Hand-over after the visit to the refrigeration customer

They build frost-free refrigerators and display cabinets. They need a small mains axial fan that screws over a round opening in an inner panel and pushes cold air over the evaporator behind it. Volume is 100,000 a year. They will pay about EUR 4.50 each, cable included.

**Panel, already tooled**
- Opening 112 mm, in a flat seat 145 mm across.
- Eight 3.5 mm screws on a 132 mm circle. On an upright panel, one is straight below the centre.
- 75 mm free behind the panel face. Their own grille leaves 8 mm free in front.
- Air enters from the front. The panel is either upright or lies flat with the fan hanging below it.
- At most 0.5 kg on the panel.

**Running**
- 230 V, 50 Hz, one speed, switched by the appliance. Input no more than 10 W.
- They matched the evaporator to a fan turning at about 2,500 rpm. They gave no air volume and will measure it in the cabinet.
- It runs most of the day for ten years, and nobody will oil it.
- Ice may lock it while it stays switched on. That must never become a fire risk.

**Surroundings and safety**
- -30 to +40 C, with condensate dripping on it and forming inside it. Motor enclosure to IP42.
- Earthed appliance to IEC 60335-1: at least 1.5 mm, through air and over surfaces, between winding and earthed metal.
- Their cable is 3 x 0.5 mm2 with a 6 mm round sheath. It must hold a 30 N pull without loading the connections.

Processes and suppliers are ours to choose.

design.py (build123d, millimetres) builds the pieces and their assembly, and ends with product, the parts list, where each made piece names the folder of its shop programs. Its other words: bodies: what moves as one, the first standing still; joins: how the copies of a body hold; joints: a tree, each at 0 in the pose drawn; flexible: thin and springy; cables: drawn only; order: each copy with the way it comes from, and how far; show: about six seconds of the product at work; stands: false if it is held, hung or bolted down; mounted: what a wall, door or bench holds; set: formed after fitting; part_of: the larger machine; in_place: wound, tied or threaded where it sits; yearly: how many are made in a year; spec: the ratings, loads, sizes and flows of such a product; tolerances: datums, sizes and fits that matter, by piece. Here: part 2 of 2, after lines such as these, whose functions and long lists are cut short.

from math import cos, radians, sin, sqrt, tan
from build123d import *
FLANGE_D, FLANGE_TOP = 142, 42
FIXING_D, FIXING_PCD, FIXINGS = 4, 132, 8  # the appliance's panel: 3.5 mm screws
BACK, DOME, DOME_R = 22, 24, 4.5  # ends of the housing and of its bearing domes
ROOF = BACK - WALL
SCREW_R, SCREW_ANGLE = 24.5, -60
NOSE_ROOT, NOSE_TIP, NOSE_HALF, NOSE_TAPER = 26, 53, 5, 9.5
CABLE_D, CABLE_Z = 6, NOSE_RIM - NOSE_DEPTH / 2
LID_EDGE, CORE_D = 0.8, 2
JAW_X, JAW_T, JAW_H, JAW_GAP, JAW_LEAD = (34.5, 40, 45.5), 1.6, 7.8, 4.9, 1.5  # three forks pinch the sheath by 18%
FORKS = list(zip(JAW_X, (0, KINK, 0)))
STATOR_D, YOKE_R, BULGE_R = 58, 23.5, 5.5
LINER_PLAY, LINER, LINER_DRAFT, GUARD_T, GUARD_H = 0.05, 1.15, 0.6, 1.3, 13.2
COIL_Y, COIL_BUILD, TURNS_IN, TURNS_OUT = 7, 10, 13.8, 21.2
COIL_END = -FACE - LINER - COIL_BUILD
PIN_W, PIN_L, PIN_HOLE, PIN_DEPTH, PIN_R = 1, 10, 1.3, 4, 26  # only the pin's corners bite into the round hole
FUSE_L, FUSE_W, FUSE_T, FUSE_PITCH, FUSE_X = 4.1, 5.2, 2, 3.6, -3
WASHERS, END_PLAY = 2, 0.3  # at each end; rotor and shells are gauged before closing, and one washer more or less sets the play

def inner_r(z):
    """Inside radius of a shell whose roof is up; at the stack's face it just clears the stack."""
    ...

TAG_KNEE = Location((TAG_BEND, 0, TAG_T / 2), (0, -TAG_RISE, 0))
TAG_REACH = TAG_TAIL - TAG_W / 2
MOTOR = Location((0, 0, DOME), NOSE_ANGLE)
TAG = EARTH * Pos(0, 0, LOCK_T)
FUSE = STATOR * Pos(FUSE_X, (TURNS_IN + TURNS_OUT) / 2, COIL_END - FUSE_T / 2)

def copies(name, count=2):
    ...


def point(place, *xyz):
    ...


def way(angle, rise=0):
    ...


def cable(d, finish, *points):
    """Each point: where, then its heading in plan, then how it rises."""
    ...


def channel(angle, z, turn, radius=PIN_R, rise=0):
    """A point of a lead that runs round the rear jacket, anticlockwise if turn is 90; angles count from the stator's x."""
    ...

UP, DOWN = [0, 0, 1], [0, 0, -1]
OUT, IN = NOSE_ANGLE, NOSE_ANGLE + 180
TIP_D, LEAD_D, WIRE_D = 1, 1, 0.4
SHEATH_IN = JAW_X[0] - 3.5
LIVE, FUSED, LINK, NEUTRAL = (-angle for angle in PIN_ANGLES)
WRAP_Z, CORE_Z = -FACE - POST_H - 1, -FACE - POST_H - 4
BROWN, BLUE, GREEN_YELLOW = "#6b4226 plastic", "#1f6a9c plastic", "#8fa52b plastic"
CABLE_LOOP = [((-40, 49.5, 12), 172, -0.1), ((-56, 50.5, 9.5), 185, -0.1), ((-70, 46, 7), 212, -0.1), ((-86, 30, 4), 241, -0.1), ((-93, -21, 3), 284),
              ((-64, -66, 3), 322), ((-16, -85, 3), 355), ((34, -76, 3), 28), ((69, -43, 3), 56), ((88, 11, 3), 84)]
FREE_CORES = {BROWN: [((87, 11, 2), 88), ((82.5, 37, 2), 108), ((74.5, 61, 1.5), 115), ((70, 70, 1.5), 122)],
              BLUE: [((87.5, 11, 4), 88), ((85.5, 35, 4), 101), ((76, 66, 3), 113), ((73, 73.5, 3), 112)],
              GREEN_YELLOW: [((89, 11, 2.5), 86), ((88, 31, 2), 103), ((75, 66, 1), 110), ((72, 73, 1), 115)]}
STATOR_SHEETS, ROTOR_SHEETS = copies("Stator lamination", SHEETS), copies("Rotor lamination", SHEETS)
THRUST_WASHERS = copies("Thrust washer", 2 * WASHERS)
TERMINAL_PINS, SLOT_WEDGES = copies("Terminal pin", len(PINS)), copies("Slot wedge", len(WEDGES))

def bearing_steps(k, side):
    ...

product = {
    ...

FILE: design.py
    "joins": [
        ["Impeller-1", "Shaft-1", "press"],  # by the fingers of its slit boss
        ["Spring ring-1", "Impeller-1", "clamp"],
        *[[sheet, "Shaft-1", "press"] for sheet in ROTOR_SHEETS],  # on a knurl
        *[[washer, "Shaft-1", "press"] for washer in THRUST_WASHERS],
        *[["Cage-1", sheet, "overmould"] for sheet in ROTOR_SHEETS],  # die-cast through the slots
        ["Retainer-1", "Frame-1", "weld"],  # ultrasonic, shear joint
        ["Retainer-2", "Rear shell-1", "weld"],
        ["Nose lid-1", "Rear shell-1", "snap"],
        ["Thermal fuse-1", "Coil-1", "glue"],  # taped on, and bonded by the winding's varnish
        *[[wedge, f"Coil-{k // 2 + 1}", "glue"] for k, wedge in enumerate(SLOT_WEDGES)],  # by the varnish too
        *[[pin, "Jacket-2", "press"] for pin in TERMINAL_PINS],
        *[[coil, jacket, "tie"] for coil in copies("Coil") for jacket in copies("Jacket")],
    ],

    "joints": [{"name": "spin", "type": "hinge", "on": "frame", "moves": "rotor", "at": [0, 0, DOME], "axis": UP}],
    "cables": [
        # Mains cable, 3 x 0.5 mm2, with its free cores and their bared tips. Its sheath is PVC, and is drawn round in the forks that pinch it
        cable(CABLE_D, "black rubber", *[(point(MOTOR, x, y, CABLE_Z), OUT) for x, y in ((SHEATH_IN, 0), *FORKS, (NOSE_TIP, 0))], *CABLE_LOOP),
        *[cable(CORE_D, colour, *course[:-1]) for colour, course in FREE_CORES.items()],
        *[cable(TIP_D, "copper", *course[-2:]) for course in FREE_CORES.values()],
        # Cores in the housing, hooked and soldered: live and neutral on their pins, earth in its tag, with a loop that comes taut last
        cable(CORE_D, BROWN, (point(MOTOR, SHEATH_IN, 0.6, CABLE_Z - 1.1), IN), channel(72, CORE_Z + 0.5, 105, rise=-0.3), channel(90, CORE_Z - 0.5, 90),
              channel(122, CORE_Z, 90, PIN_R - 1), channel(LIVE, CORE_Z, 70)),
        cable(CORE_D, BLUE, (point(MOTOR, SHEATH_IN, -1.2, CABLE_Z), IN), channel(47, CABLE_Z - 1.5, -110, rise=-0.4), channel(35, CORE_Z + 1, -90, PIN_R - 1, -0.3),
              channel(NEUTRAL, CORE_Z, -70)),
        cable(CORE_D, GREEN_YELLOW, (point(MOTOR, SHEATH_IN, 0.6, CABLE_Z + 1.1), IN), channel(72, CABLE_Z + 0.5, 105, rise=-0.3), channel(90, CABLE_Z - 2, 90, PIN_R + 1, -0.1),
              channel(110, CABLE_Z - 2.6, 90, PIN_R + 1), channel(117, CABLE_Z, 90, rise=9), channel(110, CABLE_Z + 2, -90), (point(TAG * TAG_KNEE, TAG_REACH, 0, 0), OUT - 45, -0.7)),
        # The fuse's sleeved leads lie along the coil, and go to the live pin and to the pin on which the first coil starts
        *[cable(LEAD_D, "white plastic", (point(FUSE, -FUSE_L / 2, side * FUSE_PITCH / 2, 0), IN + SCREW_ANGLE),
                channel(angle - 14, COIL_END - 0.6, 70, TURNS_OUT - 1.5), channel(angle, COIL_END, 10, YOKE_R - 1), channel(angle, COIL_END, 0))
          for side, angle in ((1, LIVE), (-1, FUSED))],
        # The four ends of the winding leave by the gaps in the guard; two come along the wall round a screw. Drawn thicker
        *[cable(WIRE_D, "copper", channel(angle, WRAP_Z, 0, TURNS_OUT - 1), channel(angle, WRAP_Z, 0)) for angle in (FUSED, LINK)],
        *[cable(WIRE_D, "copper", channel(screw - 21, WRAP_Z, 130, TURNS_OUT - 1), channel(screw, WRAP_Z, 90, SCREW_R - BULGE_R - LINER - WIRE_D / 2),
                channel(angle - 1, WRAP_Z, 30, TURNS_OUT), channel(angle, WRAP_Z, 0)) for screw, angle in ((180, LINK), (0, NEUTRAL))],
    ],
    "order": [
        {"group": "stator", "steps": [
            {"put": STATOR_SHEETS[:1]},
            *[{"put": [sheet], "from": UP, "travel": 5} for sheet in STATOR_SHEETS[1:]],
            {"put": copies("Rivet"), "from": UP, "travel": 20},
            {"put": copies("Shading ring"), "from": DOWN, "travel": 25},
            {"put": ["Jacket-1"], "from": UP, "travel": 15},
            {"put": ["Jacket-2"], "from": DOWN, "travel": 15},
            {"put": TERMINAL_PINS, "from": DOWN, "travel": 15},
            {"put": copies("Coil"), "in_place": "wound"},
            {"put": SLOT_WEDGES, "from": UP, "travel": 30},
            *[{"put": [name], "from": DOWN, "travel": 15} for name in ("Thermal fuse-1", "Lock washer-1", "Earth tag-1")],
            {"put": ["Earth screw-1"], "from": DOWN, "travel": 20}]},
        {"group": "rotor", "steps": [
            {"put": ROTOR_SHEETS[:1]},
            *[{"put": [sheet], "from": UP, "travel": 5} for sheet in ROTOR_SHEETS[1:]],
            {"put": ["Cage-1"], "from": UP, "travel": 20},  # cast in place through the stack
            {"put": ["Shaft-1"], "from": UP, "travel": 35},
            {"put": ["Spacer-1"], "from": UP, "travel": 40},
            *[{"put": [washer], "from": UP, "travel": 40} for washer in THRUST_WASHERS[:WASHERS]],
            {"put": ["Spacer-2"], "from": DOWN, "travel": 20},
            *[{"put": [washer], "from": DOWN, "travel": 20} for washer in THRUST_WASHERS[WASHERS:]]]},
        {"group": "front", "steps": [{"put": ["Frame-1"]}, *bearing_steps(1, DOWN)]},
        {"put": ["Rear shell-1"]},
        *bearing_steps(2, UP),
        {"put": ["@stator"], "from": UP, "travel": 30},
        # The cable is soldered to the stator by now, and the grommet is on it; the sheath is kinked and pressed into the forks
        {"put": ["Grommet-1"], "from": UP, "travel": 20},
        {"put": ["Nose lid-1"], "from": UP, "travel": 20},
        {"put": ["@rotor"], "from": UP, "travel": 45},
        {"put": ["@front"], "from": UP, "travel": 50},
        {"put": copies("Housing screw"), "from": UP, "travel": 45},
        {"group": "fan", "steps": [{"put": ["Impeller-1"]}, {"put": ["Spring ring-1"], "from": DOWN, "travel": 10}]},
        {"put": ["@fan"], "from": UP, "travel": 25},
    ],
    # Both stator seats are held closer than a moulding's usual band, so that the crush ribs always reach the stack
    "tolerances": {shell: {"features": [{"at": [0, 0, z], "d": round(2 * inner_r(abs(z)), 2), "size": [0, 0.26]}]}
                   for shell, z in (("Frame", ROOF / 2), ("Rear shell", -ROOF / 2))},
    "show": [{"move": {"spin": 180}, "seconds": 1}, {"move": {"spin": 2160}, "seconds": 5, "steady": True}],
    "stands": False,
    "mounted": ["Frame-1"],
    "part_of": "refrigerator",
    "spec": {"volts": 230, "watts": 10, "ip": 42, "rpm": 2500, "celsius": [-30, 40], "size": [FLANGE_D, FLANGE_D, None],
             "mates": [["Frame-1", f"PCD {FIXING_PCD}"]], "loads": [{"on": "Rear shell-1", "newtons": 30, "way": way(OUT), "at": point(MOTOR, JAW_X[0], JAW_GAP / 2, CABLE_Z)}]},
}
